We sell drive units to firms that build automated guided vehicles, and three of them now want very low platforms. They need one corner that carries the vehicle, drives it and steers it. Each unit takes 500 kg and has to pull 1,000 kg of vehicle up a 5 % ramp, because castors carry the rest. It should do at least 35 m/min, steer 120 degrees each way and make a quarter turn in 2 seconds, also at a standstill under load. It must hold on that ramp with the power off, and know its heading as soon as it's switched on.

Their mounting face is only 130 mm above the floor. The plate has a 440 mm opening and eight M8 screws on a 464 mm circle, the first 29 degrees off the axle line. Inside the opening we may rise 120 mm above the face. Below it, the unit has to turn within a 650 mm circle, and nothing but the wheel may come closer to the floor than 8 mm. The chassis has hard stops 3 degrees past the steering range. It supplies 48 V and 24 V and houses the motor controllers. Work is indoors, 5 to 40 °C, with dust and wet-cleaned floors. I want 8,000 driving hours from the bearings, and a worn wheel changed without unbolting the unit from the vehicle. Keep it under 60 kg.

We expect 300 a year and need to build one for €3,000 or less. We have sheet metal, welding, machining and assembly in house, and regular suppliers for castings, forgings, mouldings, gears, heat treatment, grinding, rubber and coatings. Catalogue parts are fine wherever they save us work.

---

## What 130 mm leaves

The wheel carries 500 kg, or 4,905 N. Pulling 1,000 kg up 5 %, with 2.5 % allowed for rolling, takes 736 N. On a 125 mm wheel that is 46 N m.

A turning bearing above the wheel would take the heights from 90 to 130 mm. With its seat plate, that leaves about 85 mm for a wheel below it, too little for a hub with a 100 mm bearing and reduction gears inside. So the wheel stands up inside the bearing's bore. A 125 mm wheel then ends 5 mm below the mounting face, and the vehicle's 440 mm opening becomes useful room.

## Two drives lying under one wide ring

An upright traction motor would start above the wheel at 125 mm and add 116 mm of its own. Only 9 mm would be left under the 250 mm ceiling for a bevel drive. The motor therefore lies in line with the axle. Its top, at 102.5 mm, reaches into the ring's bore, so it must end inside the ring's teeth, 216 mm from the centre. The wheel unit's side face is at 54 mm and the motor is 116 mm long. The remaining 46 mm can't hold a two-stage gearbox, coupling and adapter. The reduction goes into the hub, and the motor ends at 191 mm.

The steering motor lies down too. Upright under the pinion, its 84 mm would leave about 14 mm for a gearbox above the 8 mm floor gap. A bought right-angle gearbox solves this.

The steering teeth are on the inside of the fixed inner ring, and the pinion walks round within them. A pinion outside the 556 mm ring would sweep about 700 mm. As laid out, the widest point is the stop tab, at 586 mm.

## The slewing ring and steering torque

The ring is a bought four-point ball bearing with 218 internal teeth of module 2, drilled to our pattern. Making one ring of this size at 300 a year wouldn't suit the price. It weighs about 23 kg, nearly half the unit.

Turning the loaded tread on the spot takes about 0.8 × 4,905 N × 0.052 m / 4 = 51 N m. With balls and seals I estimate 75 N m, still to be tested. A 100 W servo gives 0.32 N m × 40 × 218/36 × 0.9 = 70 N m continuously. The gearbox's peak of 28 N m allows about 160 N m at the ring after losses. Standstill steering is thus a short overload. At 3,000 rpm the frame turns 74 degrees a second.

The motor's multi-turn encoder counts without power, so no homing run is needed. Two inductive sensors guard the ends of travel, and the tab meets the chassis stops.

## Thirty to one inside the wheel

Both planetary stages run in one ring gear of 117 teeth, module 0.6. Suns of 21 and 33 teeth give 6.571 × 4.545 = 29.87. One toothing means one broaching pass. The ring gear is alloy steel used as supplied, without quenching, which saves a hardening step and keeps it round. The small suns and planets are case-hardened.

A 400 W motor of about 1.27 N m would give 34 N m at the wheel, short of the 46 needed. The 750 W motor gives 2.39 × 29.87 × 0.9 = 64 N m, and 190 N m at peak. The wheel turns at 100 rpm, or 39 m/min.

The input shaft runs right through the hollow second sun to a 4 N m spring-applied brake on the far side. The ramp asks 490 N × 0.0625 m / 29.87 = 1.0 N m of it.

## Carrying the wheel from both sides

The main bearing, 80 × 100 × 10, sits between hub and ring gear, 21 mm from the wheel's middle. The second, 40 × 62 × 12, is on the output carrier's stub, 41 mm out on the other side. They share the load as 4,905 × 41/62 = 3.24 kN and 1.66 kN. The stub bearing locates the wheel sideways and the main one floats.

Steel supports on both sides are tied by a dowelled bridge over the wheel. The bridge is hollowed underneath to clear the tread by 3 mm. The supports are cut flat at 52 mm from the axle: left round, at 56 and 59.5 mm, they would come within 7 mm of the floor.

The tread is polyurethane, 8 mm thick, cured on the hub. Plain rubber of this size would carry only about a third of the load, by estimate.

## A frame of thin plates

A plain 20 mm steel plate, 550 mm across with a wheel bay cut out, weighs over 30 kg and breaks the 60 kg limit. A casting needs patterns and still has to be machined. For the price and 300 a year, I choose laser-cut S355 plates of 4 to 6 mm, welded in a jig. The frame weighs about 7 kg.

After welding, the ring's seat, its centring spigot and the seat and dowel holes of the gearbox mount are cut in one set-up. Pinion and ring then mesh without adjustment. The wheel bay is also milled, with 0.1 mm of play on each side of the wheel unit.

Pinion, carriers, supports and hub are turned, milled or hobbed, since none repays a forging die or mould at this volume. The gearbox mount is milled aluminium.

## Leads that follow 240 degrees

A slip ring for two motors, two encoders, a brake and two sensors would cost too much here. Seven leads rise through a clip on the steering axis instead, run free for 750 mm as a loose coil, and end at a clip on an arm of the fixed ring. Turning 120 degrees twists them 160 degrees a metre, so leads rated for torsion must be specified. The bridge keeps them off the tread. The plugs all differ, so none fits the wrong socket.

## Building it and changing a wheel

The frame takes the slewing ring first. The wheel unit is built on the bench, from hub and reducer to supports, bridge, brake and motor. It is then lifted into arches in the two cross ribs, stops on their milled crowns and is held by eight M8 screws. The steering drive, sensors and leads follow.

For a new tread, the vehicle is jacked up, the leads of traction motor and brake are disconnected and freed, the mast and eight screws come off, and the wheel unit drops out. The tread is exchanged with its hub, which means opening the reducer on the bench. The price of this layout is that the traction motor can't be removed while the unit is in the frame.

## Check against the brief

- 500 kg: to be tested. The brake-side cross rib is thin above the steering motor's notch, where the rib alone sees 1,225 N × 118 mm / 701 mm³ = 206 N/mm² against a yield of 355. Above the arch only 7.5 mm of rib remains, so the wheel unit must bridge the arch through its screws. Their grip and the notch's fatigue strength must be worked out before release, and larger screws or a thicker rib chosen where they fall short.
- 1,000 kg up 5 %: met by the drive, 64 N m continuous against 46. The tread needs a grip of 736 / 4,905 = 0.15, to be tested on wet floors.
- 35 m/min: met, 39.
- 120 degrees each way: met, with the tab at the chassis stops 3 degrees beyond. The leads' life is to be tested.
- Quarter turn in 2 s: to be tested. It takes 1.2 s at full speed, but under load at a standstill it needs slightly more than rated torque, so repeated turns may overheat the motor. The buyer has to say how often it turns, and the root-mean-square torque must be worked out from that.
- Holding on the ramp: met, 4 N m against 1.0. The steering has no brake of its own, but the wheel stands on its axis, so the ramp's pull doesn't turn it.
- Heading at switch-on: met by the encoder.
- Supply: met, 48 V for traction and 24 V for steering, brake and sensors.
- Mounting face and screws: met at 130 mm unloaded; tread compression is to be measured.
- Room above the face: met, the leads reach about 95 mm of the 120.
- Turning circle: met, 586 mm against 650.
- Floor gap: 10.5 mm against 8 with a new, unloaded tread. Compression and wear may take 2.5 mm together, so the gap under load is to be tested and a wear limit set from it.
- Dust, wet cleaning and 5 to 40 °C: to be tested. Ring, hub and brake shaft have seals; protection classes for motors, gearbox and brake are still to be specified.
- 8,000 bearing hours: not shown, to be tested. The main bearing is estimated at 10,000, but 8 % more load cuts that to 8,000. Pull, side forces and shocks have to be added to the sum, and a stronger bearing chosen if it fails.
- Wheel change without unbolting the unit from the vehicle: met, but the wheel unit has to come out and be opened.
- Mass: met, about 50 kg against 60.
- €3,000: not costed. Prices of bought parts and our own hours are still needed.

design.py (build123d, millimetres) builds the pieces and their assembly, and ends with product, the parts list, where each made piece names the folder of its shop programs. Its other words: bodies: what moves as one, the first standing still; joins: how the copies of a body hold; joints: a tree, each at 0 in the pose drawn; couples: gears, screws, belts and cables; cables: drawn only; order: each copy with the way it comes from, and how far; show: about six seconds of the product at work; stands: false if it is held, hung or bolted down; mounted: what a wall, door or bench holds; part_of: the larger machine; carries: the load of its use; yearly: how many are made in a year; spec: the ratings, loads, sizes and flows of such a product; drives: what moves each axis; tools: tool points with their payload; tolerances: datums, sizes and fits that matter, by piece. Part 1 of 4:

FILE: design.py
"""Low steerable AGV drive wheel for 500 kg: slewing ring, welded frame, planetary hub wheel and two servo drives."""

import math

from build123d import *


# ---- Main sizes ----
MOUNT_Z = 130  # the vehicle's face, above the floor
VEHICLE_OPENING = 440  # the vehicle's plate is open inside the ring, over sensors, pinion and leads
WHEEL_D, TREAD_W, TREAD_T, TREAD_EDGE = 125, 60, 8, 4
AXLE_Z = WHEEL_D / 2
STEER_RANGE = 120
LEAD_IN = 0.5
SLIP = 0.04  # off the diameter of a pilot; half of it off a g6 seat
TIGHT = 0.01  # on the diameter of a bearing's k5 seat, and off the pinion's bore and the taper pin's hole
PRESS = 0.02  # off the diameter of an m6 dowel's reamed hole, and of the N6 seat of a needle cup
PIN_PRESS = 0.03  # off the diameter of a planet pin's reamed hole; the pins are h6, as the needles that run on them ask
PIN_POSITION, DOWEL_POSITION = 0.015, 0.02  # the zones that hold the axes of the planet pins' and the bridge dowels' holes

# ---- Fasteners, by thread: pitch, clearance hole, counterbore, head diameter, key ----
PITCH = {3: 0.5, 4: 0.7, 5: 0.8, 6: 1, 8: 1.25}
CORE = {3: 2.5, 4: 3.3, 5: 4.2, 6: 5, 8: 6.8}
CLEAR = {3: 3.4, 4: 4.5, 5: 5.5, 6: 6.6, 8: 9}
COUNTERBORE = {4: 8, 5: 10, 8: 14}
HEAD = {3: 5.5, 4: 7, 5: 8.5, 6: 10, 8: 13}
HEX_KEY = {3: 2.5, 4: 3, 5: 4, 6: 5, 8: 6}
SUNK_HEAD = 2.24  # ISO 10642, times the thread
KEY_SINK = 0.6  # DIN 6885, times the key's height
DRILL_POINT, JIG_POINT = 140, 118

# ---- Slewing ring: a bought bearing, with its holes and seats cut to order ----
RING_R, RING_H, RING_Z = 278, 35, 90
INNER_Z = MOUNT_Z - RING_H
OUTER_TOP = RING_Z + RING_H
RACE_R, RACE_Z, RACE_GAP = 245, 110, 1
BALL_D, BALLS = 12, 80
ARCH_R, BALL_PLAY = 6.3, 0.02  # gothic arch, four-point contact
SPACER_D, SPACER_L, SPACER_PLAY = 10.5, 10.5, 0.05
SEAL_SLOT_W, SEAL_SLOT_DEEP, SEAL_LIFT, SEAL_REACH = 2, 3, 0.5, 7.5
SEAL_SQUEEZE = 0.3  # on a seal's foot, lip or rim
SLEW_MODULE, SLEW_TEETH, PINION_TEETH, SLEW_BACKLASH = 2, 218, 36, 0.16
SLEW_TIP_R = SLEW_MODULE * (SLEW_TEETH / 2 - 1)
TEETH_TOP, RELIEF_R = 122, VEHICLE_OPENING / 2 + 4
VEHICLE_R, VEHICLE_BOLTS, VEHICLE_ANGLE, VEHICLE_THREAD = 232, 8, 29, 18
BOLT_R, BOLT_SPREAD, BOLT_SINK = 260, 10, 11.5
BOLT_ANGLES = [quarter + side * BOLT_SPREAD for quarter in (0, 90, 180, 270) for side in (-1, 1)]
NIPPLE_ANGLE, NIPPLE_PORT_D, NIPPLE_PORT, NIPPLE_SINK, NIPPLE_THREAD, NIPPLE_DRILL, GREASE_WAY_D = -51.5, 15, 9, 11, 8, 11, 3
PLUG_ANGLE, PLUG_D, PLUG_PIN_R, PLUG_PIN_DEEP = -130, 16, 264, 30  # the filling plug, and the hole of the pin that locks it
PLUG_PIN, PIN_TAPER, PLUG_PIN_THREAD, PLUG_PIN_DRILL = (6, 28), 1 / 50, 6, 10  # ISO 8736 taper pin, drawn out by its M4 thread
SENSOR_ANGLES, SENSOR_FACE_R, SENSOR_SIDE, SENSOR_L, SENSOR_HOLES = (187, 192), 214.5, 8, 40, (10, 30)
SENSOR_SLOT, SENSOR_WASHER = (7.5, 4), (3.2, 7, 0.5)  # each sensor is slid to 1 mm from its dog
DOG_W, DOG_H, DOG_SCREW_R, DOG_FACE_R, DOG_SINK = 14, 7.5, 231, 215.5, 4.5
DOG_LEAD = 3  # a dog's edge reaches its sensor one degree past the range
DOG_ANGLES = (SENSOR_ANGLES[0] - STEER_RANGE - DOG_LEAD, SENSOR_ANGLES[1] + STEER_RANGE + DOG_LEAD)

# ---- Frame ----
PLATE, CROSS_T, SEAT_T = 4, 5, 6  # cross ribs, pads and shelves carry stock that is milled off in the welded frame
FRAME_R, PAD_R = 275, 214
SPIGOT_H, SPIGOT_PLAY = 1.5, 0.1  # what stays of pads and shelves inside the ring's seat centres its bore
SHELF_Z, RIB_EDGE = RING_Z + SPIGOT_H - SEAT_T, RING_Z - 1  # the ribs stay clear of the ring
CROSS_X, LONG_Y = 58, 90  # the ribs' outer faces
RIB_X = CROSS_X - CROSS_T
BAY_X, BAY_PLAY, BAY_Y, BAY_CUTTER = 54, 0.1, 76, 20  # half the wheel unit's width, and its play each side between the milled faces
CORNER_WELD, SEAM_WELD, WELD_END, SEAM_STOP, PAD_WELD_X = 5, 4, 2, 244, (204, 258)
RIB_LOW, RIB_TOP, KNEE = 44, 122, 190
CROSS_TIP_Z, LONG_TIP_Z, LONG_STEP = 73, 78, 194
HOOD_Y, HOOD_EDGE = 112, 55
NOTCH_Y, NOTCH_Z, NOTCH_R = (-208, -138), 60, 6  # the steering motor passes here
STEER_Y = -SLEW_MODULE * (SLEW_TEETH - PINION_TEETH) / 2
STEER_HOLE_D, STEER_SEAT_Y, STEER_PINHOLES = 82, (-216, -140), [(-16, -223), (-11, -231)]
CABLE_HOLE, DECK_HOLE, CABLE_HOLE_D = (-30, -128), (-86, -36), 20
HOOD_TIE_AT, DECK_TIE_AT, TIE_HOLE = (-14, -86), (-115, -8), 6.4
ENCODER_Y, ENCODER_HOLE_D, ENCODER_PCD = 196, 42, 50  # for the optional angle encoder
DECK_Z, DECK_R, MOTOR_DECK_X = 117.5, 212, 135
TAB_Z = RING_Z - PLATE
TAB_ANGLE, TAB_SPREAD, TAB_FROM, TAB_W, TONGUE_R, TONGUE_W, TAB_THREAD, TAB_DRILL = 45, 5, 248, 62, 293, 15, 14, 18

# ---- Wheel supports: their z is the axle, 0 at the middle of the wheel ----
SUPPORT_Z, MOTOR_Z = 32, 75
SUPPORT_R, MOTOR_SUPPORT_R, SUPPORT_FLAT = 59.5, 56, 52
EAR_R, EAR_FILLET, EAR_SCREW_R, EAR_ANGLES = 75, 4.5, 68, (7, 33, 147, 173)
ARCH_PLAY, ARCH_LEAD, CROWN_Y, EAR_LEAD, EAR_LEAD_ANGLE = 0.3, 2, 32, 2, 30
CROWN_Z = AXLE_Z + SUPPORT_FLAT  # the wheel unit stops here, and bears here
LOCK_WASHER_T = 2

# ---- The bridge over the wheel ties both supports into one fork, and keeps the leads off the tread ----
BRIDGE_X, BRIDGE_Y, BRIDGE_T, BRIDGE_EDGE = 52, 52, 20, 1
BRIDGE_TOP, BRIDGE_FOOT_X = CROWN_Z + BRIDGE_T, (SUPPORT_Z + BAY_X) / 2
WHEEL_ROOM_X, WHEEL_ROOM_R, WHEEL_ROOMS = 33, 6, ((40, 7), (29, 13.5))  # two steps: half length and depth
BRIDGE_SCREW_Y, BRIDGE_SINK, BRIDGE_THREAD, BRIDGE_DRILL = 41, 8.5, 16, 19
BRIDGE_DOWEL_Y, BRIDGE_DOWEL, BRIDGE_DOWEL_DEEP = 24, (6, 24), 9
DOWEL_SLIP_D = BRIDGE_DOWEL[0] + SLIP / 2  # the dowels are tight in the bridge, and slide into the supports

# ---- Reducer: both stages run in one toothing ----
MODULE, RING_TEETH, BACKLASH = 0.6, 117, 0.06
FIRST_SUN, FIRST_PLANET, SECOND_SUN, SECOND_PLANET = 21, 48, 33, 42
FIRST_ORBIT = MODULE * (FIRST_SUN + FIRST_PLANET) / 2
SECOND_ORBIT = MODULE * (SECOND_SUN + SECOND_PLANET) / 2
FIRST_RATIO, SECOND_RATIO = 1 + RING_TEETH / FIRST_SUN, 1 + RING_TEETH / SECOND_SUN  # 29.87 together
PLANET_ANGLES, POST_R, POCKET_D = (0, 120, 240), 26, 32
WASHER_T, END_PLAY, SUN_PLAY = 0.5, 0.3, 0.4
LOWER_SUN_WASHER, UPPER_SUN_WASHER, SUN_WASHER_T, RECESS_PLAY = (15, 21), (12, 18), 1, 0.2  # DIN 988; each lies in a recess, under the planets' teeth
FIRST_FLOOR, FIRST_W, FIRST_CHEEK_T, FIRST_CARRIER_R, FIRST_PLATE_T = 15, 10, 4, 32, 7
SECOND_FLOOR, SECOND_W, SECOND_CHEEK_T, SECOND_CARRIER_R = -16, 16, 5, 33.5
FIRST_TOP = FIRST_FLOOR + FIRST_W + 2 * WASHER_T + END_PLAY
SECOND_TOP = SECOND_FLOOR + SECOND_W + 2 * WASHER_T + END_PLAY
FIRST_PIN, SECOND_PIN, PIN_HOLE_DEEP = (8, 22), (10, 32), 10
FIRST_NEEDLE, SECOND_NEEDLE, NEEDLE_D, CUP_WALL = (8, 12, 8, 15), (10, 14, 12, 18), 1.5, 0.5  # HK0808, HK1012
FIRST_CHEEK_BORE, SECOND_CHEEK_BORE, SUN1_ROOM_R = 20, 26, 11
POST_THREAD, POST_DRILL = 10, 13
SUN1_Z = (FIRST_FLOOR + SUN_PLAY, 27)
SUN2_Z = (SECOND_FLOOR + SUN_PLAY, FIRST_FLOOR - SUN_WASHER_T)
SPLINE_BORE_R, SPLINE_R, SPLINE_PLAY = 9.35, 10.2, 0.02  # the second sun's teeth, turned down, are its spline in the first carrier
RING_TEETH_Z, RING_MOUTH_R, RING_SHOULDER_R = (-15.5, 26.5), 36.2, 42

# The stub bearing holds the wheel along the axle and the input bearing the input shaft; main and tail bearing float.
MAIN_BEARING, STUB_BEARING, INPUT_BEARING, TAIL_BEARING = (80, 100, 10), (40, 62, 12), (35, 55, 10), (10, 22, 6)  # 6816, 6908, 6907, 6900
MAIN_Z, STUB_Z, INPUT_Z, TAIL_Z = 16, -47, 40, -42  # their lower faces
MAIN_FLOAT, TAIL_FLOAT, GROOVE_PLAY = 1, 2, 0.1
MAIN_PRESS, MAIN_SEAT_BAND = 0.03, (-0.008, 0.014)  # the main bearing's seat in the hub, 100 N6
HUB_SEAL, SHAFT_SEAL, HUB_SEAL_Z, STUB_END = (80, 95, 8), (10, 22, 7), 7, -52.5
HUB_SNAP, STUB_SNAP = (102.5, 2.5, 3.5), (63.2, 1.5, 2.3)  # SB 100 and SB 62: groove, thickness, width
INPUT_CIRCLIP, STUB_CIRCLIP = (33, 1.5, 3.9, 5.6), (37.5, 1.75, 4.4, 6)  # DIN 471 35 and 40: groove, thickness, width, lug
HUB_R, HUB_PILOT_R, HUB_FLANGE_Z, HUB_WEB_R, HUB_WEB_Z, HUB_WALL_R = WHEEL_D / 2 - TREAD_T, 38, (-24, -17), 41, -12, 45
TREAD_KEYS, TREAD_KEY_W, TREAD_KEY_DEEP = (-18, -6, 6), 5, 1.5
DISC_R, DISC_SCREW_R, DISC_SCREWS, DISC_THREAD, DISC_DRILL = 50.5, 45, 12, 7.5, 9.5  # blind, so that no grease gets past the O-ring
FLANGE_R, FLANGE_Z, FLANGE_SCREW_R, FLANGE_SCREWS, FLANGE_SINK = 50, (31, 38), 45.5, 12, 6
O_RING, FACE_O_RING, O_GROOVE_W, O_GROOVE_DEEP, O_GROOVE_Z = (73, 1.5), (75, 1.5), 2, 1.15, -21
SHAFT_R, SHAFT_END, SHAFT_TOP, SUN2_BORE = 5.4, -78, 38.5, 12  # the second sun floats round the shaft, centred by its planets
BRAKE_SHAFT_R, TAIL_SHAFT_R, SHAFT_STUD_R = (10 - SLIP / 2) / 2, (TAIL_BEARING[0] + TIGHT / 2) / 2, (10 + TIGHT) / 2
CLAMP_R, CLAMP_Z, CLAMP_SLIT, CROSS_SLIT, CLAMP_SCREW_X, CLAMP_SEAT, ACCESS_D = 21, (57, 71), 2.5, 1.5, -14.5, 7, 8
CLAMP_SCREW_Z = sum(CLAMP_Z) / 2
KEYWAY_TO, CHIP_ROOM_R, CHIP_ROOM_Z = 12.3, 12.6, (40, 43)  # DIN 6885 for a 19 mm shaft; the groove that the keyway runs out in
ADAPTER_SCREW_R, ADAPTER_SINK = 45, 6

# ---- Brake ----
BRAKE_D, BRAKE_L, BRAKE_MAGNET_Z, BRAKE_BAND_D = 82, 37, 19, 81
BRAKE_FLANGE, BRAKE_DISC, BRAKE_SCREW_R, BRAKE_SINK, BRAKE_ANGLES = 6, 7, 36, 4.5, (30, 150, 270)  # three M4 on 72, as on every size 06 brake
BRAKE_KEY, BRAKE_KEY_SEAT, BRAKE_KEY_Z = (3, 3, 10), (2.98, 3, 10), -71  # DIN 6885, P9
BRAKE_THREAD, BRAKE_DRILL, BRAKE_AIR = 10, 13, 0.4
BRAKE_FLANGE_D, BRAKE_PILOT = 79, 1  # its flange is centred in a recess of the support
BRAKE_RIM_HOLE = (3, 50, 30)  # diameter, angle and height

# ---- Servo motors; their insides, like the gearbox's and the brake's, are only outlined: simplified ----
# Side, length, rear cover, flange, flute, pilot, pilot length, screw circle, screw, shaft, shaft length
TRACTION = dict(side=80, length=116, cover=21, flange=8, flute=15, pilot=70, nose=3, pcd=90, screw=6, shaft=19, reach=35, holes=(45, 135, 225, 315), ties=-1.5)  # 80 mm servo flange
STEERING = dict(side=40, length=84, cover=27, flange=5, flute=7.5, pilot=30, nose=2.5, pcd=46, screw=4, shaft=8, reach=25, holes=(45, 225), ties=3.5)  # 40 mm servo flange
TRACTION_KEY, TRACTION_KEY_Z, STEERING_KEY, STEERING_KEY_Z = (6, 6, 22), 21, (3, 3, 10), 17  # DIN 6885, each ending 3 from the tip
MOTOR_THREAD, TIE_CIRCLE = 14, 0.526  # the tie screws' radius, times the side
# Cable outlets: width, length, height, cable, distance behind the flange, distance off the middle
POWER_OUTLET, ENCODER_OUTLET = (20, 22, 14, 9, 70, 14), (16, 16, 11, 6.5, 105, -12)
STEER_POWER_PLUG, STEER_ENCODER_PLUG = (14, 13, 11, 6, 42, 0), (18, 12, 20, 6, 65, -2)
OUTLET_NOSE, OUTLET_ROOF = 6, 2.5
STRAP_X = 111

# ---- Steering gearbox and its mount ----
GEARBOX_RATIO = 40
GEARBOX_Z, GEARBOX_SIDE, GEARBOX_ROUND = 33.5, 42, 51
ELBOW_TOP, NECK_L, GEARBOX_INPUT, ELBOW_SCREW = 22, 6, 46, (-6, -15.5)
GEARBOX_PILOT, GEARBOX_PCD, GEARBOX_SHAFT, GEARBOX_REACH = 35, 50, 13, 19
MOUNT_X, MOUNT_BACK, MOUNT_R, MOUNT_TOP = 57, 40, 213, 106
MOUNT_BOSS_D, MOUNT_BOSS_Z, MOUNT_BOSS_FLAT = 76, 84, 32.5  # the flat passes the ring's teeth
MOUNT_POCKET_W, MOUNT_POCKET_FRONT, MOUNT_POCKET_R, MOUNT_CEILING = 47, 28, 4.5, 100
MOUNT_SCREWS, MOUNT_SINK = [(x, y) for x in (-46, 46) for y in (-14, 30)], 8
MOUNT_DOWELS, DOWEL_D = [(-47, 9), (47, 9)], 4
PINION_Z, PINION_W, PINION_KEY, PINION_KEYWAY, KEYWAY_R = MOUNT_TOP + 0.5, 14, (5, 5, 16), 8.8, 0.5  # DIN 6885
PINION_HUB_D, PINION_L, PULLER_R, END_WASHER = 30, GEARBOX_REACH + 0.5, 22, (20, 3)

# ---- The leads rise through a clip on the steering axis, and wind round it as a free coil to a clip on the inner ring's arm ----
CLIP_D, CLIP_W, CLIP_T, CLIP_LINER, CLIP_BEND = 18, 12, 0.8, 1.5, 1.5  # rubber-lined P-clip; its band is sprung open round the leads
CLIP_HOLE, CLIP_SCREW_X, CLIP_END, CLIP_RUN, CLIP_ARC, CLIP_WIDE = 5.3, 15, 21, 7.49, 297, 14.4
CLIP_AXIS = CLIP_D / 2 + CLIP_LINER + CLIP_T  # the bundle's middle, above the face that the clip stands on
MAST_X, MAST_FOOT, MAST_H, MAST_CLIP_Z, MAST_SCREWS, MAST_THREAD, MAST_DRILL = (-8, 24), 42, 46, 172, [(-1, 35), (17, 35)], 8, 10.5
ARM_W, ARM_FOOT_Z, ARM_TOP, ARM_X, ARM_SEAT, ARM_SCREWS = 30, 125, 150, (85, 217, 237.5), (238, 38, 4), [(230.5, -8), (230.5, 8)]
COIL_AT, COIL_LAPS, COIL_Z, AXIS_LAP = (76, -36), (43.5, 61.5), ARM_TOP + CLIP_AXIS, 48
ARM_CLIP_AT = (COIL_AT[0] + COIL_LAPS[1], 0)
BRAKE_LEAD, SENSOR_LEAD, CORE_D = 5, 3, 3.4
LANES = {"power": (2.9, 3.4), "encoder": (3.9, -4.2), "steering power": (-2.3, -5.5), "steering encoder": (-5.9, -0.8), "brake": (-4.6, 4.5), "sensor 1": (-1.3, -0.8), "sensor 2": (-1.7, 7.3)}  # each lead's place in the bundle
TIE_T, TIE_FOOT, COIL_TIE_W, STRAP_W, COIL_TIE_ANGLE, PLUG_TIE_AT, PLUG_TIE_ANGLE = 1.2, 2, 3.6, 4.8, 265, (112, 63.3, 153), 100
ENCODER_PLUG_AT, ANGLE_PLUG_AT, POWER_PLUG_AT = ((116, 64, 158), 190), ((-30, 36, 186), 200), ((8, 67, 178), 200)  # place and heading
BRAKE_PLUG_AT, LIMIT_PLUG_AT = ((104, 26, 181), 170), ((100, 42, 184), 170)
JACKET_END, CORE_WAY = (78, 80, 168), (200, -15)
CORE_ENDS = {"#d81848": (22, 74, 161), "#b5c230": (35, 73, 154), "#1c5fb0": (26, 66, 157), "#101010": (12, 74, 165)}

DOWN = (Align.CENTER, Align.CENTER, Align.MAX)
UP = (Align.CENTER, Align.CENTER, Align.MIN)


def polar(r, angle):
    return r * math.cos(math.radians(angle)), r * math.sin(math.radians(angle))


def circle_of(r, angles):
    return [polar(r, a) for a in angles]


def spread(count, first=0):
    return [first + 360 * k / count for k in range(count)]


def broken(corners):
    """A profile's points; a third number on a corner is its chamfer."""
    points = []
    for k, (r, z, *edge) in enumerate(corners):
        if not edge:
            points.append((r, z))
            continue
        for other in (corners[k - 1], corners[(k + 1) % len(corners)]):
            way = math.dist((r, z), other[:2])
            points.append((r + (other[0] - r) * edge[0] / way, z + (other[1] - z) * edge[0] / way))
    return points


def half_section(corners):
    """The sketch that a turned piece is revolved from."""
    with BuildSketch(Plane.XZ) as section:
        with BuildLine():
            Polyline(*broken(corners), close=True)
        make_face()
    return section.sketch


def tube(bore, outside, low, high, edge=0):
    return [(d / 2, z, edge) if edge else (d / 2, z) for d, z in ((bore, low), (outside, low), (outside, high), (bore, high))]


def ring_of(corners):
    with BuildPart() as ring:
        revolve(half_section(corners), Axis.Z)
    return ring.part


def strip(plane, corners, width):
    """A strip of the frame's plate, folded at the corners of its middle line."""
    with BuildSketch(plane) as section:
        with BuildLine():
            FilletPolyline(*corners, radius=1.5 * PLATE)
        trace(line_width=PLATE)
    extrude(section.sketch, width / 2, both=True)


def at_height(z, points):
    return Locations(*[(x, y, z) for x, y in points])


def from_below(z, points):
    return Locations(*[Location((x, y, z), (180, 0, 0)) for x, y in points])


def radial(angle, r, z):
    """A place on a rim, its z pointing outward and its y upward."""
    return Location(Plane((*polar(r, angle), z), x_dir=(*polar(1, angle + 90), 0), z_dir=(*polar(1, angle), 0)))


def bore(d, depth):
    Cylinder(d / 2, depth, align=DOWN, mode=Mode.SUBTRACT)


def drilled(d, depth, point=DRILL_POINT):
    bore(d, depth)
    with Locations((0, 0, -depth)):
        Cone(0, d / 2, d / 2 / math.tan(math.radians(point / 2)), align=DOWN, mode=Mode.SUBTRACT)


def tapped(d, thread, depth, point=DRILL_POINT):
    bore(d, thread)
    drilled(CORE[d], depth, point)


def counterbored(d, sink, depth):
    bore(CLEAR[d], depth)
    bore(COUNTERBORE[d], sink)


def countersunk(d, depth):
    bore(CLEAR[d], depth)
    Cone(0, SUNK_HEAD * d / 2, SUNK_HEAD * d / 2, align=DOWN, mode=Mode.SUBTRACT)


def tooth(module, teeth, root, tip, thicker):
    """One flank of a 20 degree involute tooth from root to tip, as (radius, degrees off the tooth's middle)."""
    pressure = math.radians(20)
    base = module * teeth / 2 * math.cos(pressure)
    involute = lambda angle: math.tan(angle) - angle
    half = lambda r: math.degrees((math.pi / 2 + thicker / module) / teeth + involute(pressure) - involute(math.acos(base / max(r, base))))
    start = max(root, base)
    return [(r, half(r)) for r in (root, start, 0.6 * start + 0.4 * tip, tip)]


def gear(module, teeth, root, tip, thicker, z, first=0):
    """A toothed outline at height z, with a tooth's middle at the angle first."""
    flank = tooth(module, teeth, root, tip, thicker)
    rising, falling = ([(*polar(r, first + side * a), z) for r, a in flank] for side in (-1, 1))
    with BuildLine() as one:
        for points in (rising, falling):
            if flank[1][0] > root:
                Line(*points[:2])
            ThreePointArc(*points[1:])
        Line(rising[-1], falling[-1])
        Line(falling[0], (*polar(root, first + 360 / teeth - flank[0][1]), z))
    return Face(Wire([edge.rotate(Axis.Z, a) for a in spread(teeth) for edge in one.edges()]))


def tip_r(module, teeth):
    return module * (teeth / 2 + 1)


def outer_gaps(module, teeth, backlash, z):
    """What the hob takes out of a blank."""
    wheel = gear(module, teeth, module * (teeth / 2 - 1.25), tip_r(module, teeth) + 0.1 * module, -backlash, z)
    return Face(Wire.make_circle(tip_r(module, teeth) + module, Plane.XY.offset(z)), [wheel.outer_wire()])


def inner_gap_sizes(module, teeth, backlash):
    return module, teeth, module * (teeth / 2 - 1.1), module * (teeth / 2 + 1.25), backlash


# ==== Bought: slewing ring ====

ARCH_SHIFT = (ARCH_R - BALL_D / 2 - BALL_PLAY) * math.sqrt(0.5)


def raceway():
    """The balls' track, a gothic arch in each ring."""
    with BuildSketch(Plane.XZ) as track:
        with Locations((RACE_R, RACE_Z)):
            Circle(BALL_D)
        for r, z in ((-1, -1), (-1, 1), (1, -1), (1, 1)):
            with Locations((RACE_R + r * ARCH_SHIFT, RACE_Z + z * ARCH_SHIFT)):
                Circle(ARCH_R, mode=Mode.INTERSECT)
    return track.sketch


LOWER_SLOT = (INNER_Z - SEAL_LIFT - SEAL_SLOT_W, INNER_Z - SEAL_LIFT)
UPPER_SLOT = (OUTER_TOP + SEAL_LIFT, OUTER_TOP + SEAL_LIFT + SEAL_SLOT_W)
OUTER_BORE_R, INNER_RIM_R = RACE_R + RACE_GAP, RACE_R - RACE_GAP
TAB_SCREWS = circle_of(BOLT_R, (TAB_ANGLE - TAB_SPREAD, TAB_ANGLE + TAB_SPREAD))
PLUG_PIN_TOP_D = PLUG_PIN[0] + PIN_TAPER * PLUG_PIN[1]


def plug_pin_hole(angle):
    """Reamed from above through outer ring and filling plug together; the pin is tight when it is driven flush."""
    mouth = PLUG_PIN_TOP_D - TIGHT
    with Locations((*polar(PLUG_PIN_R, angle), OUTER_TOP)):
        Cone((mouth - PIN_TAPER * PLUG_PIN_DEEP) / 2, mouth / 2, PLUG_PIN_DEEP, align=DOWN, mode=Mode.SUBTRACT)


def make_outer_ring():
    with BuildPart() as ring:
        revolve(half_section(tube(2 * OUTER_BORE_R, 2 * RING_R, RING_Z, OUTER_TOP, LEAD_IN)), Axis.Z)
        revolve(raceway(), Axis.Z, mode=Mode.SUBTRACT)
        revolve(half_section(tube(2 * RACE_R, 2 * (OUTER_BORE_R + SEAL_SLOT_DEEP), *LOWER_SLOT)), Axis.Z, mode=Mode.SUBTRACT)
        with at_height(OUTER_TOP, circle_of(BOLT_R, BOLT_ANGLES)):
            counterbored(8, BOLT_SINK, RING_H)
        with from_below(RING_Z, TAB_SCREWS):
            tapped(8, TAB_THREAD, TAB_DRILL, JIG_POINT)
        with Locations(radial(NIPPLE_ANGLE, RING_R, RACE_Z)):
            drilled(NIPPLE_PORT_D, NIPPLE_PORT, JIG_POINT)
            Cone(NIPPLE_PORT_D / 2, NIPPLE_PORT_D / 2 + LEAD_IN, LEAD_IN, align=DOWN, mode=Mode.SUBTRACT)
            bore(GREASE_WAY_D, RING_R - RACE_R)
            tapped(6, NIPPLE_SINK + NIPPLE_THREAD, NIPPLE_SINK + NIPPLE_DRILL, JIG_POINT)
        with Locations(radial(PLUG_ANGLE, RING_R, RACE_Z)):
            bore(PLUG_D, RING_R - RACE_R)  # the balls go in here
        plug_pin_hole(PLUG_ANGLE)
    return ring.part


INNER_RING_PROFILE = [(SLEW_TIP_R, INNER_Z), (INNER_RIM_R, INNER_Z, LEAD_IN), (INNER_RIM_R, MOUNT_Z, LEAD_IN), (RELIEF_R, MOUNT_Z, LEAD_IN), (RELIEF_R, TEETH_TOP), (SLEW_TIP_R, TEETH_TOP)]


def make_inner_ring():
    with BuildPart() as ring:
        revolve(half_section(INNER_RING_PROFILE), Axis.Z)
        revolve(raceway(), Axis.Z, mode=Mode.SUBTRACT)
        revolve(half_section(tube(2 * (INNER_RIM_R - SEAL_SLOT_DEEP), 2 * RACE_R, *UPPER_SLOT)), Axis.Z, mode=Mode.SUBTRACT)
        with at_height(MOUNT_Z, circle_of(VEHICLE_R, spread(VEHICLE_BOLTS, VEHICLE_ANGLE))):
            tapped(8, VEHICLE_THREAD, RING_H)
        with BuildSketch(Plane.XY.offset(TEETH_TOP)):  # seats of the limit dogs
            for angle in DOG_ANGLES:
                with Locations(Location(polar(DOG_SCREW_R - DOG_W / 2, angle), angle)):
                    SlotCenterToCenter(DOG_W, DOG_W)
        extrude(amount=MOUNT_Z - TEETH_TOP, mode=Mode.SUBTRACT)
        with at_height(TEETH_TOP, circle_of(DOG_SCREW_R, DOG_ANGLES)):
            tapped(4, POST_THREAD, POST_DRILL)
        with BuildSketch(Plane.XY.offset(ARM_FOOT_Z)):  # seat of the cable arm
            with Locations((ARM_SEAT[0], 0)):
                RectangleRounded(ARM_SEAT[1], *ARM_SEAT[1:], align=(Align.MAX, Align.CENTER))
        extrude(amount=MOUNT_Z - ARM_FOOT_Z, mode=Mode.SUBTRACT)
        with at_height(ARM_FOOT_Z, ARM_SCREWS):
            tapped(4, POST_THREAD, POST_DRILL)
        extrude(gear(*inner_gap_sizes(SLEW_MODULE, SLEW_TEETH, SLEW_BACKLASH), INNER_Z, -90), TEETH_TOP - INNER_Z, dir=(0, 0, 1), mode=Mode.SUBTRACT)
    return ring.part


def make_filling_plug():  # pinned in the outer ring before bore and raceway are cut, so that both run on through it
    end, top = RING_R - LEAD_IN, RACE_Z + (PLUG_D - SLIP) / 2
    with BuildPart() as plug:
        revolve(half_section([(RACE_R, RACE_Z), (end, RACE_Z), (end, top, LEAD_IN), (RACE_R, top)]), Axis((0, 0, RACE_Z), (1, 0, 0)))
        plug_pin_hole(0)
        Cylinder(OUTER_BORE_R, OUTER_TOP, align=UP, mode=Mode.SUBTRACT)
        revolve(raceway(), Axis.Z, mode=Mode.SUBTRACT)
    return plug.part


def make_plug_pin():
    with BuildPart() as pin:
        revolve(half_section([(0, -PLUG_PIN[1]), (PLUG_PIN[0] / 2, -PLUG_PIN[1], LEAD_IN), (PLUG_PIN_TOP_D / 2, 0, LEAD_IN), (0, 0)]), Axis.Z)
        tapped(4, PLUG_PIN_THREAD, PLUG_PIN_DRILL)
    return pin.part


def make_limit_dog():
    with BuildPart() as dog:
        with BuildSketch():
            Circle(DOG_W / 2 - 0.05)
            Rectangle(DOG_SCREW_R - DOG_FACE_R, DOG_W - 0.1, align=(Align.MAX, Align.CENTER))
        extrude(amount=DOG_H)
        with Locations((0, 0, DOG_H)):
            counterbored(4, DOG_SINK, DOG_H)
    return dog.part


def make_ball():
    with BuildPart() as ball:
        Sphere(BALL_D / 2)
    return ball.part


HALF_PITCH = RACE_R * math.sin(math.pi / BALLS)


def make_ball_spacer():
    with BuildPart() as spacer:
        Cylinder(SPACER_D / 2, SPACER_L)
        with Locations((0, 0, -HALF_PITCH), (0, 0, HALF_PITCH)):
            Sphere(BALL_D / 2 + SPACER_PLAY, mode=Mode.SUBTRACT)
    return spacer.part


def lip_seal(edge_r, slot, way, face_z):
    """A strip whose foot is squeezed into its slot and whose lip presses on the other ring."""
    far, near = sorted(slot, key=lambda z: -abs(z - face_z))
    foot, tip = edge_r - way * SEAL_SLOT_DEEP, edge_r + way * SEAL_REACH
    lift, squeeze = (math.copysign(size, near - face_z) for size in (0.8, SEAL_SQUEEZE))
    far, near, lip = far + squeeze / 2, near - squeeze / 2, face_z - squeeze
    return ring_of([(foot, near), (foot, far), (edge_r + way * 2.5, far), (tip, face_z + lift), (tip, lip), (tip - way, lip), (edge_r + way * 2, near)])


def make_lower_seal():
    return lip_seal(OUTER_BORE_R, LOWER_SLOT, -1, INNER_Z)


def make_upper_seal():
    return lip_seal(INNER_RIM_R, UPPER_SLOT, 1, OUTER_TOP)


def make_grease_nipple():  # DIN 71412 A, M6
    with BuildPart() as nipple:
        revolve(half_section([(1.25, -5.5), (3, -5.5, 0.6), (3, 3), (2.45, 4.4), (2.45, 5.8), (3.25, 6.8), (3.25, 7.9), (1.6, 10.5), (1, 10.5), (1, 10), (0, 10), (0, 3), (1.25, 3)]), Axis.Z)
        with BuildSketch():
            RegularPolygon(3.5, 6, major_radius=False, rotation=30)
            Circle(1.25, mode=Mode.SUBTRACT)
        extrude(amount=3)
        with Locations((0, 0, 9.6)):
            Sphere(0.9)  # the ball that closes it
    return nipple.part


# ==== Frame: each plate is drawn flat, as it is cut ====

CROSS_TIP = math.sqrt(FRAME_R**2 - CROSS_X**2)
LONG_TIP = math.sqrt(FRAME_R**2 - LONG_Y**2)
EAR_SCREWS = circle_of(EAR_SCREW_R, EAR_ANGLES)
SENSOR_SCREWS = [polar(SENSOR_FACE_R - back, angle) for angle in SENSOR_ANGLES for back in SENSOR_HOLES]
ENCODER_SCREWS = [(x, ENCODER_Y + y) for x, y in circle_of(ENCODER_PCD / 2, spread(3, 30))]


def cross_rib_outline(notched, stock=0):
    """stock stays in the arch's crown until the frame is welded."""
    arch = SUPPORT_R + ARCH_PLAY
    with BuildSketch() as rib:
        Polygon((0, RIB_LOW), (KNEE, RIB_LOW), (CROSS_TIP, CROSS_TIP_Z), (CROSS_TIP, RIB_EDGE), (HOOD_Y, RIB_EDGE), (HOOD_Y, RIB_TOP), (0, RIB_TOP), align=None)
        fillet(rib.vertices().group_by(Axis.Y)[-1].sort_by(Axis.X)[-1], 2)
        mirror(about=Plane.YZ)
        with BuildSketch(mode=Mode.SUBTRACT):  # the wheel unit comes up into this arch
            with Locations((0, AXLE_Z)):
                Circle(arch)
                Rectangle(2 * arch, 2 * (SUPPORT_FLAT - stock), mode=Mode.INTERSECT)
                Rectangle(2 * arch, AXLE_Z, align=(Align.CENTER, Align.MAX))
            with Locations((0, RIB_LOW)):
                Trapezoid(2 * (arch + ARCH_LEAD), 2 * ARCH_LEAD, 60, align=(Align.CENTER, Align.MIN))
        if notched:
            with Locations((NOTCH_Y[0], NOTCH_Z)):
                RectangleRounded(NOTCH_Y[1] - NOTCH_Y[0], NOTCH_Z, NOTCH_R, align=(Align.MIN, Align.MAX), mode=Mode.SUBTRACT)
    return rib.sketch


RIB_SCREWS = [(y, AXLE_Z + z) for y, z in EAR_SCREWS]
EAR_SEAT_T = CROSS_X - BAY_X - BAY_PLAY
MOTOR_RIB_CUTTER, BRAKE_RIB_CUTTER = CROSS_T - EAR_SEAT_T - BAY_CUTTER / 2, EAR_SEAT_T + BAY_CUTTER / 2


def cross_rib(notched, cutter):
    """The ears' seat and the arch's crown are milled from below, with the cutter's middle at this height."""
    with BuildPart() as rib:
        extrude(cross_rib_outline(notched), CROSS_T, dir=(0, 0, 1))
        with at_height(CROSS_T, RIB_SCREWS):
            bore(CLEAR[8], CROSS_T)
        with BuildSketch(Plane.XZ.offset(-CROWN_Z)):
            with Locations((0, cutter)):
                SlotCenterToCenter(2 * BAY_Y, BAY_CUTTER)
            with Locations((0, CROSS_T / 2)):
                SlotOverall(2 * CROWN_Y, BAY_CUTTER)
        extrude(amount=CROWN_Z, mode=Mode.SUBTRACT)
    return rib.part


def make_motor_cross_rib():
    return cross_rib(False, MOTOR_RIB_CUTTER)


def make_brake_cross_rib():
    return cross_rib(True, BRAKE_RIB_CUTTER)


def make_long_rib():
    with BuildPart() as rib:
        with BuildSketch():
            Polygon((CROSS_X, RIB_LOW), (KNEE, RIB_LOW), (LONG_TIP, LONG_TIP_Z), (LONG_TIP, RIB_EDGE), (LONG_STEP, RIB_EDGE), (LONG_STEP, RIB_TOP), (CROSS_X, RIB_TOP), align=None)
        extrude(amount=PLATE)
    return rib.part


SPIGOT_R = OUTER_BORE_R - SPIGOT_PLAY / 2


def seat_plate(outline):
    """A pad or shelf, with its share of the ring's seat and spigot."""
    extrude(outline, SEAT_T, dir=(0, 0, 1))
    revolve(half_section(tube(2 * SPIGOT_R, 2 * RING_R, SEAT_T - SPIGOT_H, SEAT_T)), Axis.Z, mode=Mode.SUBTRACT)


def pad_outline():
    with BuildSketch() as pad:
        Circle(FRAME_R)
        Circle(PAD_R, mode=Mode.SUBTRACT)
        Rectangle(RING_R, 2 * (LONG_Y - PLATE), align=(Align.MIN, Align.CENTER), mode=Mode.INTERSECT)
        with Locations(*circle_of(BOLT_R, (-BOLT_SPREAD, BOLT_SPREAD))):
            Circle(CLEAR[8] / 2, mode=Mode.SUBTRACT)
    return pad.sketch


def make_end_pad():
    with BuildPart() as pad:
        seat_plate(pad_outline())
    return pad.part


def shelf_outline(side):
    with BuildSketch() as shelf:
        Circle(FRAME_R)
        with Locations((0, side * (HOOD_Y + RING_R) / 2)):
            Rectangle(2 * RIB_X, RING_R - HOOD_Y, mode=Mode.INTERSECT)
        with Locations(*circle_of(BOLT_R, (side * 90 - BOLT_SPREAD, side * 90 + BOLT_SPREAD))):
            Circle(CLEAR[8] / 2, mode=Mode.SUBTRACT)
    return shelf.sketch


def on_steering_axis(points):
    return [(x, STEER_Y + y) for x, y in points]


def make_steering_shelf():
    with BuildPart() as shelf:
        seat_plate(shelf_outline(-1))
        with Locations((0, STEER_SEAT_Y[0], SEAT_T)):  # the gearbox mount's seat, level with the ring's
            Box(2 * CROSS_X, STEER_SEAT_Y[1] - STEER_SEAT_Y[0], SPIGOT_H, align=(Align.CENTER, Align.MIN, Align.MAX), mode=Mode.SUBTRACT)
        for d, places in ((STEER_HOLE_D, [(0, STEER_Y)]), (CABLE_HOLE_D, [CABLE_HOLE]), (4, on_steering_axis(MOUNT_SCREWS)), (DOWEL_D, on_steering_axis(MOUNT_DOWELS)), (3, STEER_PINHOLES)):
            with at_height(SEAT_T, places):
                bore(d, SEAT_T)
    return shelf.part


def make_encoder_shelf():
    with BuildPart() as shelf:
        seat_plate(shelf_outline(1))
        for d, places in ((ENCODER_HOLE_D, [(0, ENCODER_Y)]), (3, ENCODER_SCREWS)):
            with at_height(SEAT_T, places):
                bore(d, SEAT_T)
    return shelf.part


def make_hood():  # one on each side of the bridge
    with BuildPart() as hood:
        wall, roof = PLATE / 2 - HOOD_Y, RIB_TOP - PLATE / 2
        strip(Plane.YZ, [(wall, SHELF_Z), (wall, roof), (-HOOD_EDGE, roof)], 2 * RIB_X)
        with at_height(RIB_TOP, [HOOD_TIE_AT]):
            bore(TIE_HOLE, PLATE)
    return hood.part


def weld_bead(leg, length):
    """A fillet weld in the corner between +x and +y, along z."""
    with BuildPart() as bead:
        with BuildSketch():
            with BuildLine():
                Polyline((leg, 0), (0, 0), (0, leg))
                RadiusArc((0, leg), (leg, 0), 2 * leg)
            make_face()
        extrude(amount=length / 2, both=True)
        with BuildSketch(Plane((0, 0, 0), x_dir=(0, 0, 1), z_dir=(1, 1, 0))):  # its rounded ends
            SlotOverall(length, 1.5 * leg)
        extrude(amount=leg, mode=Mode.INTERSECT)
    return bead.part


def make_corner_weld():
    return weld_bead(CORNER_WELD, RIB_TOP - RIB_LOW - 2 * WELD_END)


def make_shelf_weld():
    return weld_bead(SEAM_WELD, SEAM_STOP - HOOD_Y)


def make_pad_weld():
    return weld_bead(SEAM_WELD, PAD_WELD_X[1] - PAD_WELD_X[0])


def deck_outline(start):
    with BuildSketch() as deck:
        Circle(DECK_R)
        with Locations((start, 0)):
            Rectangle(DECK_R, 2 * (LONG_Y - PLATE), align=(Align.MIN if start > 0 else Align.MAX, Align.CENTER), mode=Mode.INTERSECT)
    return deck.sketch


def make_deck():
    with BuildPart() as deck:
        extrude(deck_outline(-CROSS_X), PLATE, dir=(0, 0, 1))
        with BuildSketch():
            with Locations(*[Location(polar(SENSOR_FACE_R - back, angle), angle) for angle in SENSOR_ANGLES for back in SENSOR_HOLES]):
                SlotOverall(*SENSOR_SLOT)
            with Locations(DECK_HOLE):
                Circle(CABLE_HOLE_D / 2)
            with Locations(DECK_TIE_AT):
                Circle(TIE_HOLE / 2)
        extrude(amount=PLATE, mode=Mode.SUBTRACT)
    return deck.part


def make_motor_deck():  # the motor's leads rise in front of it
    with BuildPart() as deck:
        extrude(deck_outline(MOTOR_DECK_X), PLATE, dir=(0, 0, 1))
    return deck.part


def make_stop_tab():  # strikes the vehicle's hard stops, 3 degrees past the range
    with BuildPart() as tab:
        with BuildSketch() as outline:
            with Locations((TAB_FROM, 0)):
                Rectangle(FRAME_R - TAB_FROM, TAB_W, align=(Align.MIN, Align.CENTER))
                Rectangle(TONGUE_R - TAB_FROM, TONGUE_W, align=(Align.MIN, Align.CENTER))
            fillet(outline.vertices().group_by(Axis.X)[1].sort_by(Axis.Y)[1:3], 7)
            fillet(outline.vertices().group_by(Axis.X)[-1], 3)
            fillet(outline.vertices().filter_by(lambda v: abs(v.Y) > TAB_W / 2 - 0.1), 1.5)
            with Locations(*circle_of(BOLT_R, (-TAB_SPREAD, TAB_SPREAD))):
                Circle(CLEAR[8] / 2, mode=Mode.SUBTRACT)
        extrude(amount=PLATE)
    return tab.part


def make_cable_mast():  # its foot stands on z = 0
    middle, y = PLATE / 2, CLIP_AXIS + PLATE / 2
    with BuildPart() as mast:
        strip(Plane.YZ.offset(sum(MAST_X) / 2), [(MAST_FOOT, middle), (y, middle), (y, MAST_H)], MAST_X[1] - MAST_X[0])
        with at_height(PLATE, MAST_SCREWS):
            bore(CLEAR[5], PLATE)
        with Locations(Location((CLIP_SCREW_X, CLIP_AXIS, MAST_CLIP_Z - BRIDGE_TOP), (90, 0, 0))):
            bore(5, PLATE)
    return mast.part


ARM_CLIP_SCREW = (ARM_CLIP_AT[0] + CLIP_SCREW_X, ARM_CLIP_AT[1])


def make_cable_arm():  # it reaches over the steered frame and carries the coil
    tip, riser, heel = ARM_X
    with BuildPart() as arm:
        x, top, foot = riser - PLATE / 2, ARM_TOP - PLATE / 2, ARM_FOOT_Z + PLATE / 2
        strip(Plane.XZ, [(tip, top), (x, top), (x, foot), (heel, foot)], ARM_W)
        with at_height(ARM_FOOT_Z + PLATE, ARM_SCREWS):
            countersunk(4, PLATE)
        with at_height(ARM_TOP, [ARM_CLIP_SCREW]):
            bore(5, PLATE)
    return arm.part


# ==== Wheel unit: z is the axle, toward the motor; y is up ====

FLANGE_HOLES = circle_of(FLANGE_SCREW_R, spread(FLANGE_SCREWS, 15))
ADAPTER_HOLES = circle_of(ADAPTER_SCREW_R, spread(4))
MOTOR_HOLES = circle_of(TRACTION["pcd"] / 2, TRACTION["holes"])
BRAKE_HOLES = circle_of(BRAKE_SCREW_R, BRAKE_ANGLES)
DISC_HOLES = circle_of(DISC_SCREW_R, spread(DISC_SCREWS, 15))
POST_HOLES = circle_of(POST_R, spread(3, 60))
SUPPORT_T = BAY_X - SUPPORT_Z


def support_outline(r, z, ears=True):
    with BuildSketch(Plane.XY.offset(z)) as outline:
        Circle(r)
        if ears:
            with BuildSketch():
                Circle(EAR_R)
                Rectangle(2 * EAR_R, EAR_R, align=(Align.CENTER, Align.MIN), mode=Mode.INTERSECT)
            fillet(outline.vertices().filter_by(lambda v: abs(abs(v.X) - r) < 0.01 and abs(v.Y) < 0.01), EAR_FILLET)
        Rectangle(3 * EAR_R, 2 * SUPPORT_FLAT, mode=Mode.INTERSECT)
    return outline.sketch


def o_ring_groove(face_z, way):
    """The section of a groove in a face that looks along z (way 1) or against it (way -1)."""
    return half_section(tube(2 * O_GROOVE_R - O_GROOVE_W, 2 * O_GROOVE_R + O_GROOVE_W, *sorted((face_z, face_z - way * O_GROOVE_DEEP))))


EAR_LEAD_DEEP = EAR_LEAD * math.tan(math.radians(EAR_LEAD_ANGLE))


def on_top_flat(side, y):
    return [(x, SUPPORT_FLAT, side * BRIDGE_FOOT_X) for x in (-y, y)]


def support_fixings(side):
    """The ears' threads and lead-in, and the bridge's threads and dowel holes."""
    revolve(half_section([(EAR_R - EAR_LEAD, side * BAY_X), (EAR_R + EAR_LEAD, side * BAY_X), (EAR_R + EAR_LEAD, side * (BAY_X - 2 * EAR_LEAD_DEEP))]), Axis.Z, mode=Mode.SUBTRACT)
    with at_height(side * BRIDGE_FOOT_X + SUPPORT_T / 2, EAR_SCREWS):
        bore(8, SUPPORT_T)
    with Locations(*[Location(at, (-90, 0, 0)) for at in on_top_flat(side, BRIDGE_SCREW_Y)]):
        tapped(8, BRIDGE_THREAD, BRIDGE_DRILL)
    with Locations(*[Location(at, (-90, 0, 0)) for at in on_top_flat(side, BRIDGE_DOWEL_Y)]):
        bore(DOWEL_SLIP_D, BRIDGE_DOWEL_DEEP)


O_GROOVE_R = sum(FACE_O_RING) / 2
INPUT_SEAT_R, INPUT_SHOULDER_R, INPUT_TOP = INPUT_BEARING[1] / 2, INPUT_BEARING[1] / 2 - 3, INPUT_Z + INPUT_BEARING[2]  # H7: the outer ring slides in
MOTOR_SUPPORT_BORE = [(0, SUPPORT_Z), (FLANGE_R + LEAD_IN, SUPPORT_Z), (FLANGE_R, SUPPORT_Z + LEAD_IN), (FLANGE_R, FLANGE_Z[1]), (INPUT_SHOULDER_R, FLANGE_Z[1]), (INPUT_SHOULDER_R, INPUT_Z),
                      (INPUT_SEAT_R, INPUT_Z), (INPUT_SEAT_R, BAY_X - LEAD_IN), (INPUT_SEAT_R + LEAD_IN, BAY_X), (0, BAY_X)]


def make_motor_support():
    with BuildPart() as support:
        extrude(support_outline(MOTOR_SUPPORT_R, SUPPORT_Z), SUPPORT_T, dir=(0, 0, 1))
        for section in (half_section(MOTOR_SUPPORT_BORE), o_ring_groove(FLANGE_Z[1], -1), o_ring_groove(BAY_X, 1)):
            revolve(section, Axis.Z, mode=Mode.SUBTRACT)
        support_fixings(1)
        with at_height(BAY_X, FLANGE_HOLES):
            counterbored(4, FLANGE_SINK, SUPPORT_T)
        with at_height(BAY_X, ADAPTER_HOLES):
            bore(5, SUPPORT_T)
    return support.part


STUB_SEAT_R, STUB_SHOULDER_R, STUB_TOP = STUB_BEARING[1] / 2, STUB_BEARING[1] / 2 - 3.5, STUB_Z + STUB_BEARING[2]  # H7: the outer ring slides in
STUB_SNAP_Z, BRAKE_SEAT_Z = STUB_Z - STUB_SNAP[1] - GROOVE_PLAY, BRAKE_PILOT - CROSS_X
BRAKE_SUPPORT_BORE = [(0, -SUPPORT_Z), (STUB_SHOULDER_R, -SUPPORT_Z), (STUB_SHOULDER_R, STUB_TOP), (STUB_SEAT_R, STUB_TOP), (STUB_SEAT_R, STUB_Z), (STUB_SNAP[0] / 2, STUB_Z), (STUB_SNAP[0] / 2, STUB_SNAP_Z), (STUB_SEAT_R, STUB_SNAP_Z),
                      (STUB_SEAT_R, BRAKE_SEAT_Z, LEAD_IN), (BRAKE_FLANGE_D / 2, BRAKE_SEAT_Z), (BRAKE_FLANGE_D / 2, -CROSS_X), (0, -CROSS_X)]


def make_brake_support():
    with BuildPart() as support:
        extrude(support_outline(SUPPORT_R, -BAY_X), SUPPORT_T, dir=(0, 0, 1))
        extrude(support_outline(SUPPORT_R, -CROSS_X, ears=False), CROSS_X - BAY_X, dir=(0, 0, 1))  # the spigot that stands in the rib's arch
        revolve(half_section(BRAKE_SUPPORT_BORE), Axis.Z, mode=Mode.SUBTRACT)
        support_fixings(-1)
        with from_below(BRAKE_SEAT_Z, BRAKE_HOLES):
            tapped(4, BRAKE_THREAD, BRAKE_DRILL)
    return support.part


BRIDGE_SCREWS, BRIDGE_DOWELS = ([(x, side * y) for x in (BRIDGE_FOOT_X, -BRIDGE_FOOT_X) for side in (-1, 1)] for y in (BRIDGE_SCREW_Y, BRIDGE_DOWEL_Y))


def wheel_room(half):
    with BuildSketch() as room:
        RectangleRounded(2 * WHEEL_ROOM_X, 2 * half, WHEEL_ROOM_R)
    return room.sketch

def make_bridge():  # its feet stand on z = 0
    with BuildPart() as bridge:
        Box(2 * BRIDGE_X, 2 * BRIDGE_Y, BRIDGE_T, align=UP)
        chamfer(bridge.edges().group_by(Axis.Z)[-1], BRIDGE_EDGE)
        for half, deep in WHEEL_ROOMS:
            extrude(wheel_room(half), deep, dir=(0, 0, 1), mode=Mode.SUBTRACT)
        with at_height(BRIDGE_T, BRIDGE_SCREWS):
            counterbored(8, BRIDGE_SINK, BRIDGE_T)
        with at_height(BRIDGE_T, BRIDGE_DOWELS):
            bore(BRIDGE_DOWEL[0] - PRESS, BRIDGE_T)
        with at_height(BRIDGE_T, MAST_SCREWS):
            tapped(5, MAST_THREAD, MAST_DRILL)
    return bridge.part


ADAPTER_PILOT_R, ADAPTER_PILOT_Z, MOTOR_SEAT_Z = INPUT_SEAT_R - SLIP / 4, INPUT_TOP + GROOVE_PLAY, MOTOR_Z - TRACTION["nose"] - 0.5  # the pilot retains the input bearing
ADAPTER_PROFILE = [(INPUT_SHOULDER_R, ADAPTER_PILOT_Z, LEAD_IN), (ADAPTER_PILOT_R, ADAPTER_PILOT_Z, LEAD_IN), (ADAPTER_PILOT_R, BAY_X), (SUPPORT_R, BAY_X, LEAD_IN), (SUPPORT_R, MOTOR_Z, LEAD_IN),
                   (TRACTION["pilot"] / 2, MOTOR_Z, LEAD_IN), (TRACTION["pilot"] / 2, MOTOR_SEAT_Z), (INPUT_SHOULDER_R, MOTOR_SEAT_Z)]


def make_motor_adapter():
    with BuildPart() as adapter:
        revolve(half_section(ADAPTER_PROFILE), Axis.Z)
        Box(3 * SUPPORT_R, 2 * SUPPORT_FLAT, 3 * MOTOR_Z, mode=Mode.INTERSECT)
        revolve(o_ring_groove(MOTOR_Z, 1), Axis.Z, mode=Mode.SUBTRACT)
        with at_height(MOTOR_Z, ADAPTER_HOLES):
            counterbored(5, ADAPTER_SINK, MOTOR_Z - BAY_X)
        with at_height(MOTOR_Z, MOTOR_HOLES):
            tapped(6, MOTOR_THREAD, MOTOR_Z - BAY_X)
        with Locations(Location((CLAMP_SCREW_X, SUPPORT_FLAT, CLAMP_SCREW_Z), (-90, 0, 0))):
            bore(ACCESS_D, SUPPORT_FLAT - 10)  # a key reaches the clamp screw here
    return adapter.part


# The main bearing's outer ring turns under the load, so its seat is the tight one; the ring gear slides into the inner ring.
MAIN_BORE_R, MAIN_SEAT_R, MAIN_TOP = (MAIN_BEARING[0] - SLIP / 2) / 2, (MAIN_BEARING[1] - MAIN_PRESS) / 2, MAIN_Z + MAIN_BEARING[2]
SNAP_TOP = MAIN_TOP + HUB_SNAP[1] + GROOVE_PLAY
HUB_PROFILE = [(HUB_R, -TREAD_W / 2), (HUB_R, TREAD_W / 2), (MAIN_SEAT_R, TREAD_W / 2, LEAD_IN), (MAIN_SEAT_R, SNAP_TOP), (HUB_SNAP[0] / 2, SNAP_TOP), (HUB_SNAP[0] / 2, MAIN_TOP), (MAIN_SEAT_R, MAIN_TOP), (MAIN_SEAT_R, MAIN_Z),
               (HUB_SEAL[1] / 2, MAIN_Z, 0.8), (HUB_SEAL[1] / 2, HUB_SEAL_Z), (HUB_WALL_R, HUB_SEAL_Z), (HUB_WALL_R, HUB_WEB_Z), (HUB_WEB_R, HUB_WEB_Z), (HUB_WEB_R, HUB_FLANGE_Z[1]), (HUB_PILOT_R, HUB_FLANGE_Z[1]),
               (HUB_PILOT_R, HUB_FLANGE_Z[0], 0.8), (DISC_R + 0.5, HUB_FLANGE_Z[0]), (DISC_R + 0.5, -TREAD_W / 2, LEAD_IN)]


def tread_keys():
    """The sections of the hub's grooves, which the tread fills."""
    return [half_section(tube(2 * (HUB_R - TREAD_KEY_DEEP), 2 * HUB_R, z - TREAD_KEY_W / 2, z + TREAD_KEY_W / 2)) for z in TREAD_KEYS]


def make_hub():  # its rim is grooved and knurled for the tread
    with BuildPart() as hub:
        revolve(half_section(HUB_PROFILE), Axis.Z)
        for section in tread_keys():
            revolve(section, Axis.Z, mode=Mode.SUBTRACT)
        with from_below(HUB_FLANGE_Z[0], DISC_HOLES):
            tapped(4, DISC_THREAD, DISC_DRILL)
    return hub.part


def make_tread():  # cross-linked polyurethane of 92 Shore A, cured on the primed hub and turned true
    with BuildPart() as tread:
        with BuildSketch(Plane.XZ) as section:
            with Locations((HUB_R, 0)):
                Rectangle(TREAD_T, TREAD_W, align=(Align.MIN, Align.CENTER))
            fillet(section.vertices().group_by(Axis.X)[-1], TREAD_EDGE)
        revolve(axis=Axis.Z)
        for section in tread_keys():
            revolve(section, Axis.Z)
    return tread.part


RING_TIP_R, RING_PILOT_R = MODULE * (RING_TEETH / 2 - 1), FLANGE_R - SLIP / 2
RING_GEAR_PROFILE = [(RING_TIP_R, RING_TEETH_Z[0], LEAD_IN), (MAIN_BORE_R, RING_TEETH_Z[0], 1), (MAIN_BORE_R, MAIN_TOP + MAIN_FLOAT), (RING_SHOULDER_R, MAIN_TOP + MAIN_FLOAT), (RING_SHOULDER_R, FLANGE_Z[0]), (RING_PILOT_R, FLANGE_Z[0], LEAD_IN),
                     (RING_PILOT_R, FLANGE_Z[1], LEAD_IN), (RING_MOUTH_R, FLANGE_Z[1], LEAD_IN), (RING_MOUTH_R, RING_TEETH_Z[1]), (RING_TIP_R, RING_TEETH_Z[1], LEAD_IN)]
RING_GAPS, RING_PHASE = inner_gap_sizes(MODULE, RING_TEETH, BACKLASH), 180 / RING_TEETH


def make_ring_gear():  # the mouth is wider than the roots, so that the broach runs right through
    with BuildPart() as ring:
        revolve(half_section(RING_GEAR_PROFILE), Axis.Z)
        with at_height(FLANGE_Z[1], FLANGE_HOLES):
            bore(4, FLANGE_Z[1] - FLANGE_Z[0])
        extrude(gear(*RING_GAPS, RING_TEETH_Z[0], RING_PHASE), RING_TEETH_Z[1] - RING_TEETH_Z[0], dir=(0, 0, 1), mode=Mode.SUBTRACT)
    return ring.part


def planet_pockets(orbit, floor, top):
    """Room for three planets; the posts that stay between them carry the cheek."""
    with BuildSketch(Plane.XY.offset(floor)) as pockets:
        with PolarLocations(orbit + POCKET_D / 2, len(PLANET_ANGLES)):
            SlotCenterToCenter(POCKET_D, POCKET_D)
    extrude(pockets.sketch, top - floor, dir=(0, 0, 1), mode=Mode.SUBTRACT)
    with at_height(top, POST_HOLES):
        tapped(4, POST_THREAD, POST_DRILL)


STUB_R, STUB_COLLAR_R, STUB_CIRCLIP_Z = (STUB_BEARING[0] + TIGHT) / 2, 23, STUB_Z - STUB_CIRCLIP[1] - GROOVE_PLAY
TAIL_TOP, SUN_RECESS_R, SUN_RECESS_Z = TAIL_Z + TAIL_BEARING[2], (LOWER_SUN_WASHER[1] + RECESS_PLAY) / 2, SECOND_FLOOR - SUN_WASHER_T
PILOT_R, O_GROOVE_SIDES = HUB_PILOT_R - SLIP / 2, (O_GROOVE_Z - O_GROOVE_W / 2, O_GROOVE_Z + O_GROOVE_W / 2)
OUTPUT_CARRIER_PROFILE = [(TAIL_BEARING[1] / 2, STUB_END, LEAD_IN), (STUB_R, STUB_END, LEAD_IN), (STUB_R, STUB_CIRCLIP_Z), (STUB_CIRCLIP[0] / 2, STUB_CIRCLIP_Z), (STUB_CIRCLIP[0] / 2, STUB_Z), (STUB_R, STUB_Z),
                          (STUB_R, STUB_TOP), (STUB_COLLAR_R, STUB_TOP, 0.3), (STUB_COLLAR_R, -TREAD_W / 2), (DISC_R, -TREAD_W / 2, 0.3), (DISC_R, HUB_FLANGE_Z[0], LEAD_IN),
                          (PILOT_R, HUB_FLANGE_Z[0]), (PILOT_R, O_GROOVE_SIDES[0]), (HUB_PILOT_R - O_GROOVE_DEEP, O_GROOVE_SIDES[0]), (HUB_PILOT_R - O_GROOVE_DEEP, O_GROOVE_SIDES[1]), (PILOT_R, O_GROOVE_SIDES[1]),
                          (PILOT_R, HUB_FLANGE_Z[1], LEAD_IN), (SECOND_CARRIER_R, HUB_FLANGE_Z[1]), (SECOND_CARRIER_R, SECOND_TOP, 0.3), (SECOND_CHEEK_BORE / 2, SECOND_TOP), (SECOND_CHEEK_BORE / 2, SECOND_FLOOR),
                          (SUN_RECESS_R, SECOND_FLOOR), (SUN_RECESS_R, SUN_RECESS_Z), (SUN2_BORE / 2, SUN_RECESS_Z, LEAD_IN), (SUN2_BORE / 2, TAIL_TOP + TAIL_FLOAT), (TAIL_BEARING[1] / 2, TAIL_TOP + TAIL_FLOAT)]


def make_output_carrier():  # second carrier, the hub's cover and the far stub axle in one
    with BuildPart() as carrier:
        revolve(half_section(OUTPUT_CARRIER_PROFILE), Axis.Z)
        planet_pockets(SECOND_ORBIT, SECOND_FLOOR, SECOND_TOP)
        with at_height(SECOND_FLOOR, circle_of(SECOND_ORBIT, PLANET_ANGLES)):
            bore(SECOND_PIN[0] - PIN_PRESS, PIN_HOLE_DEEP)
        with from_below(-TREAD_W / 2, DISC_HOLES):
            countersunk(4, HUB_FLANGE_Z[0] + TREAD_W / 2)
    return carrier.part


SUN2_R, FIRST_PLATE_Z = tip_r(MODULE, SECOND_SUN), FIRST_FLOOR - FIRST_PLATE_T
SECOND_SUN_PROFILE = [(SUN2_BORE / 2, SUN2_Z[0], 0.3), (SUN2_R, SUN2_Z[0], 0.3), (SUN2_R, FIRST_PLATE_Z), (SPLINE_R, FIRST_PLATE_Z), (SPLINE_R, SUN2_Z[1], 0.3), (SUN2_BORE / 2, SUN2_Z[1], 0.3)]
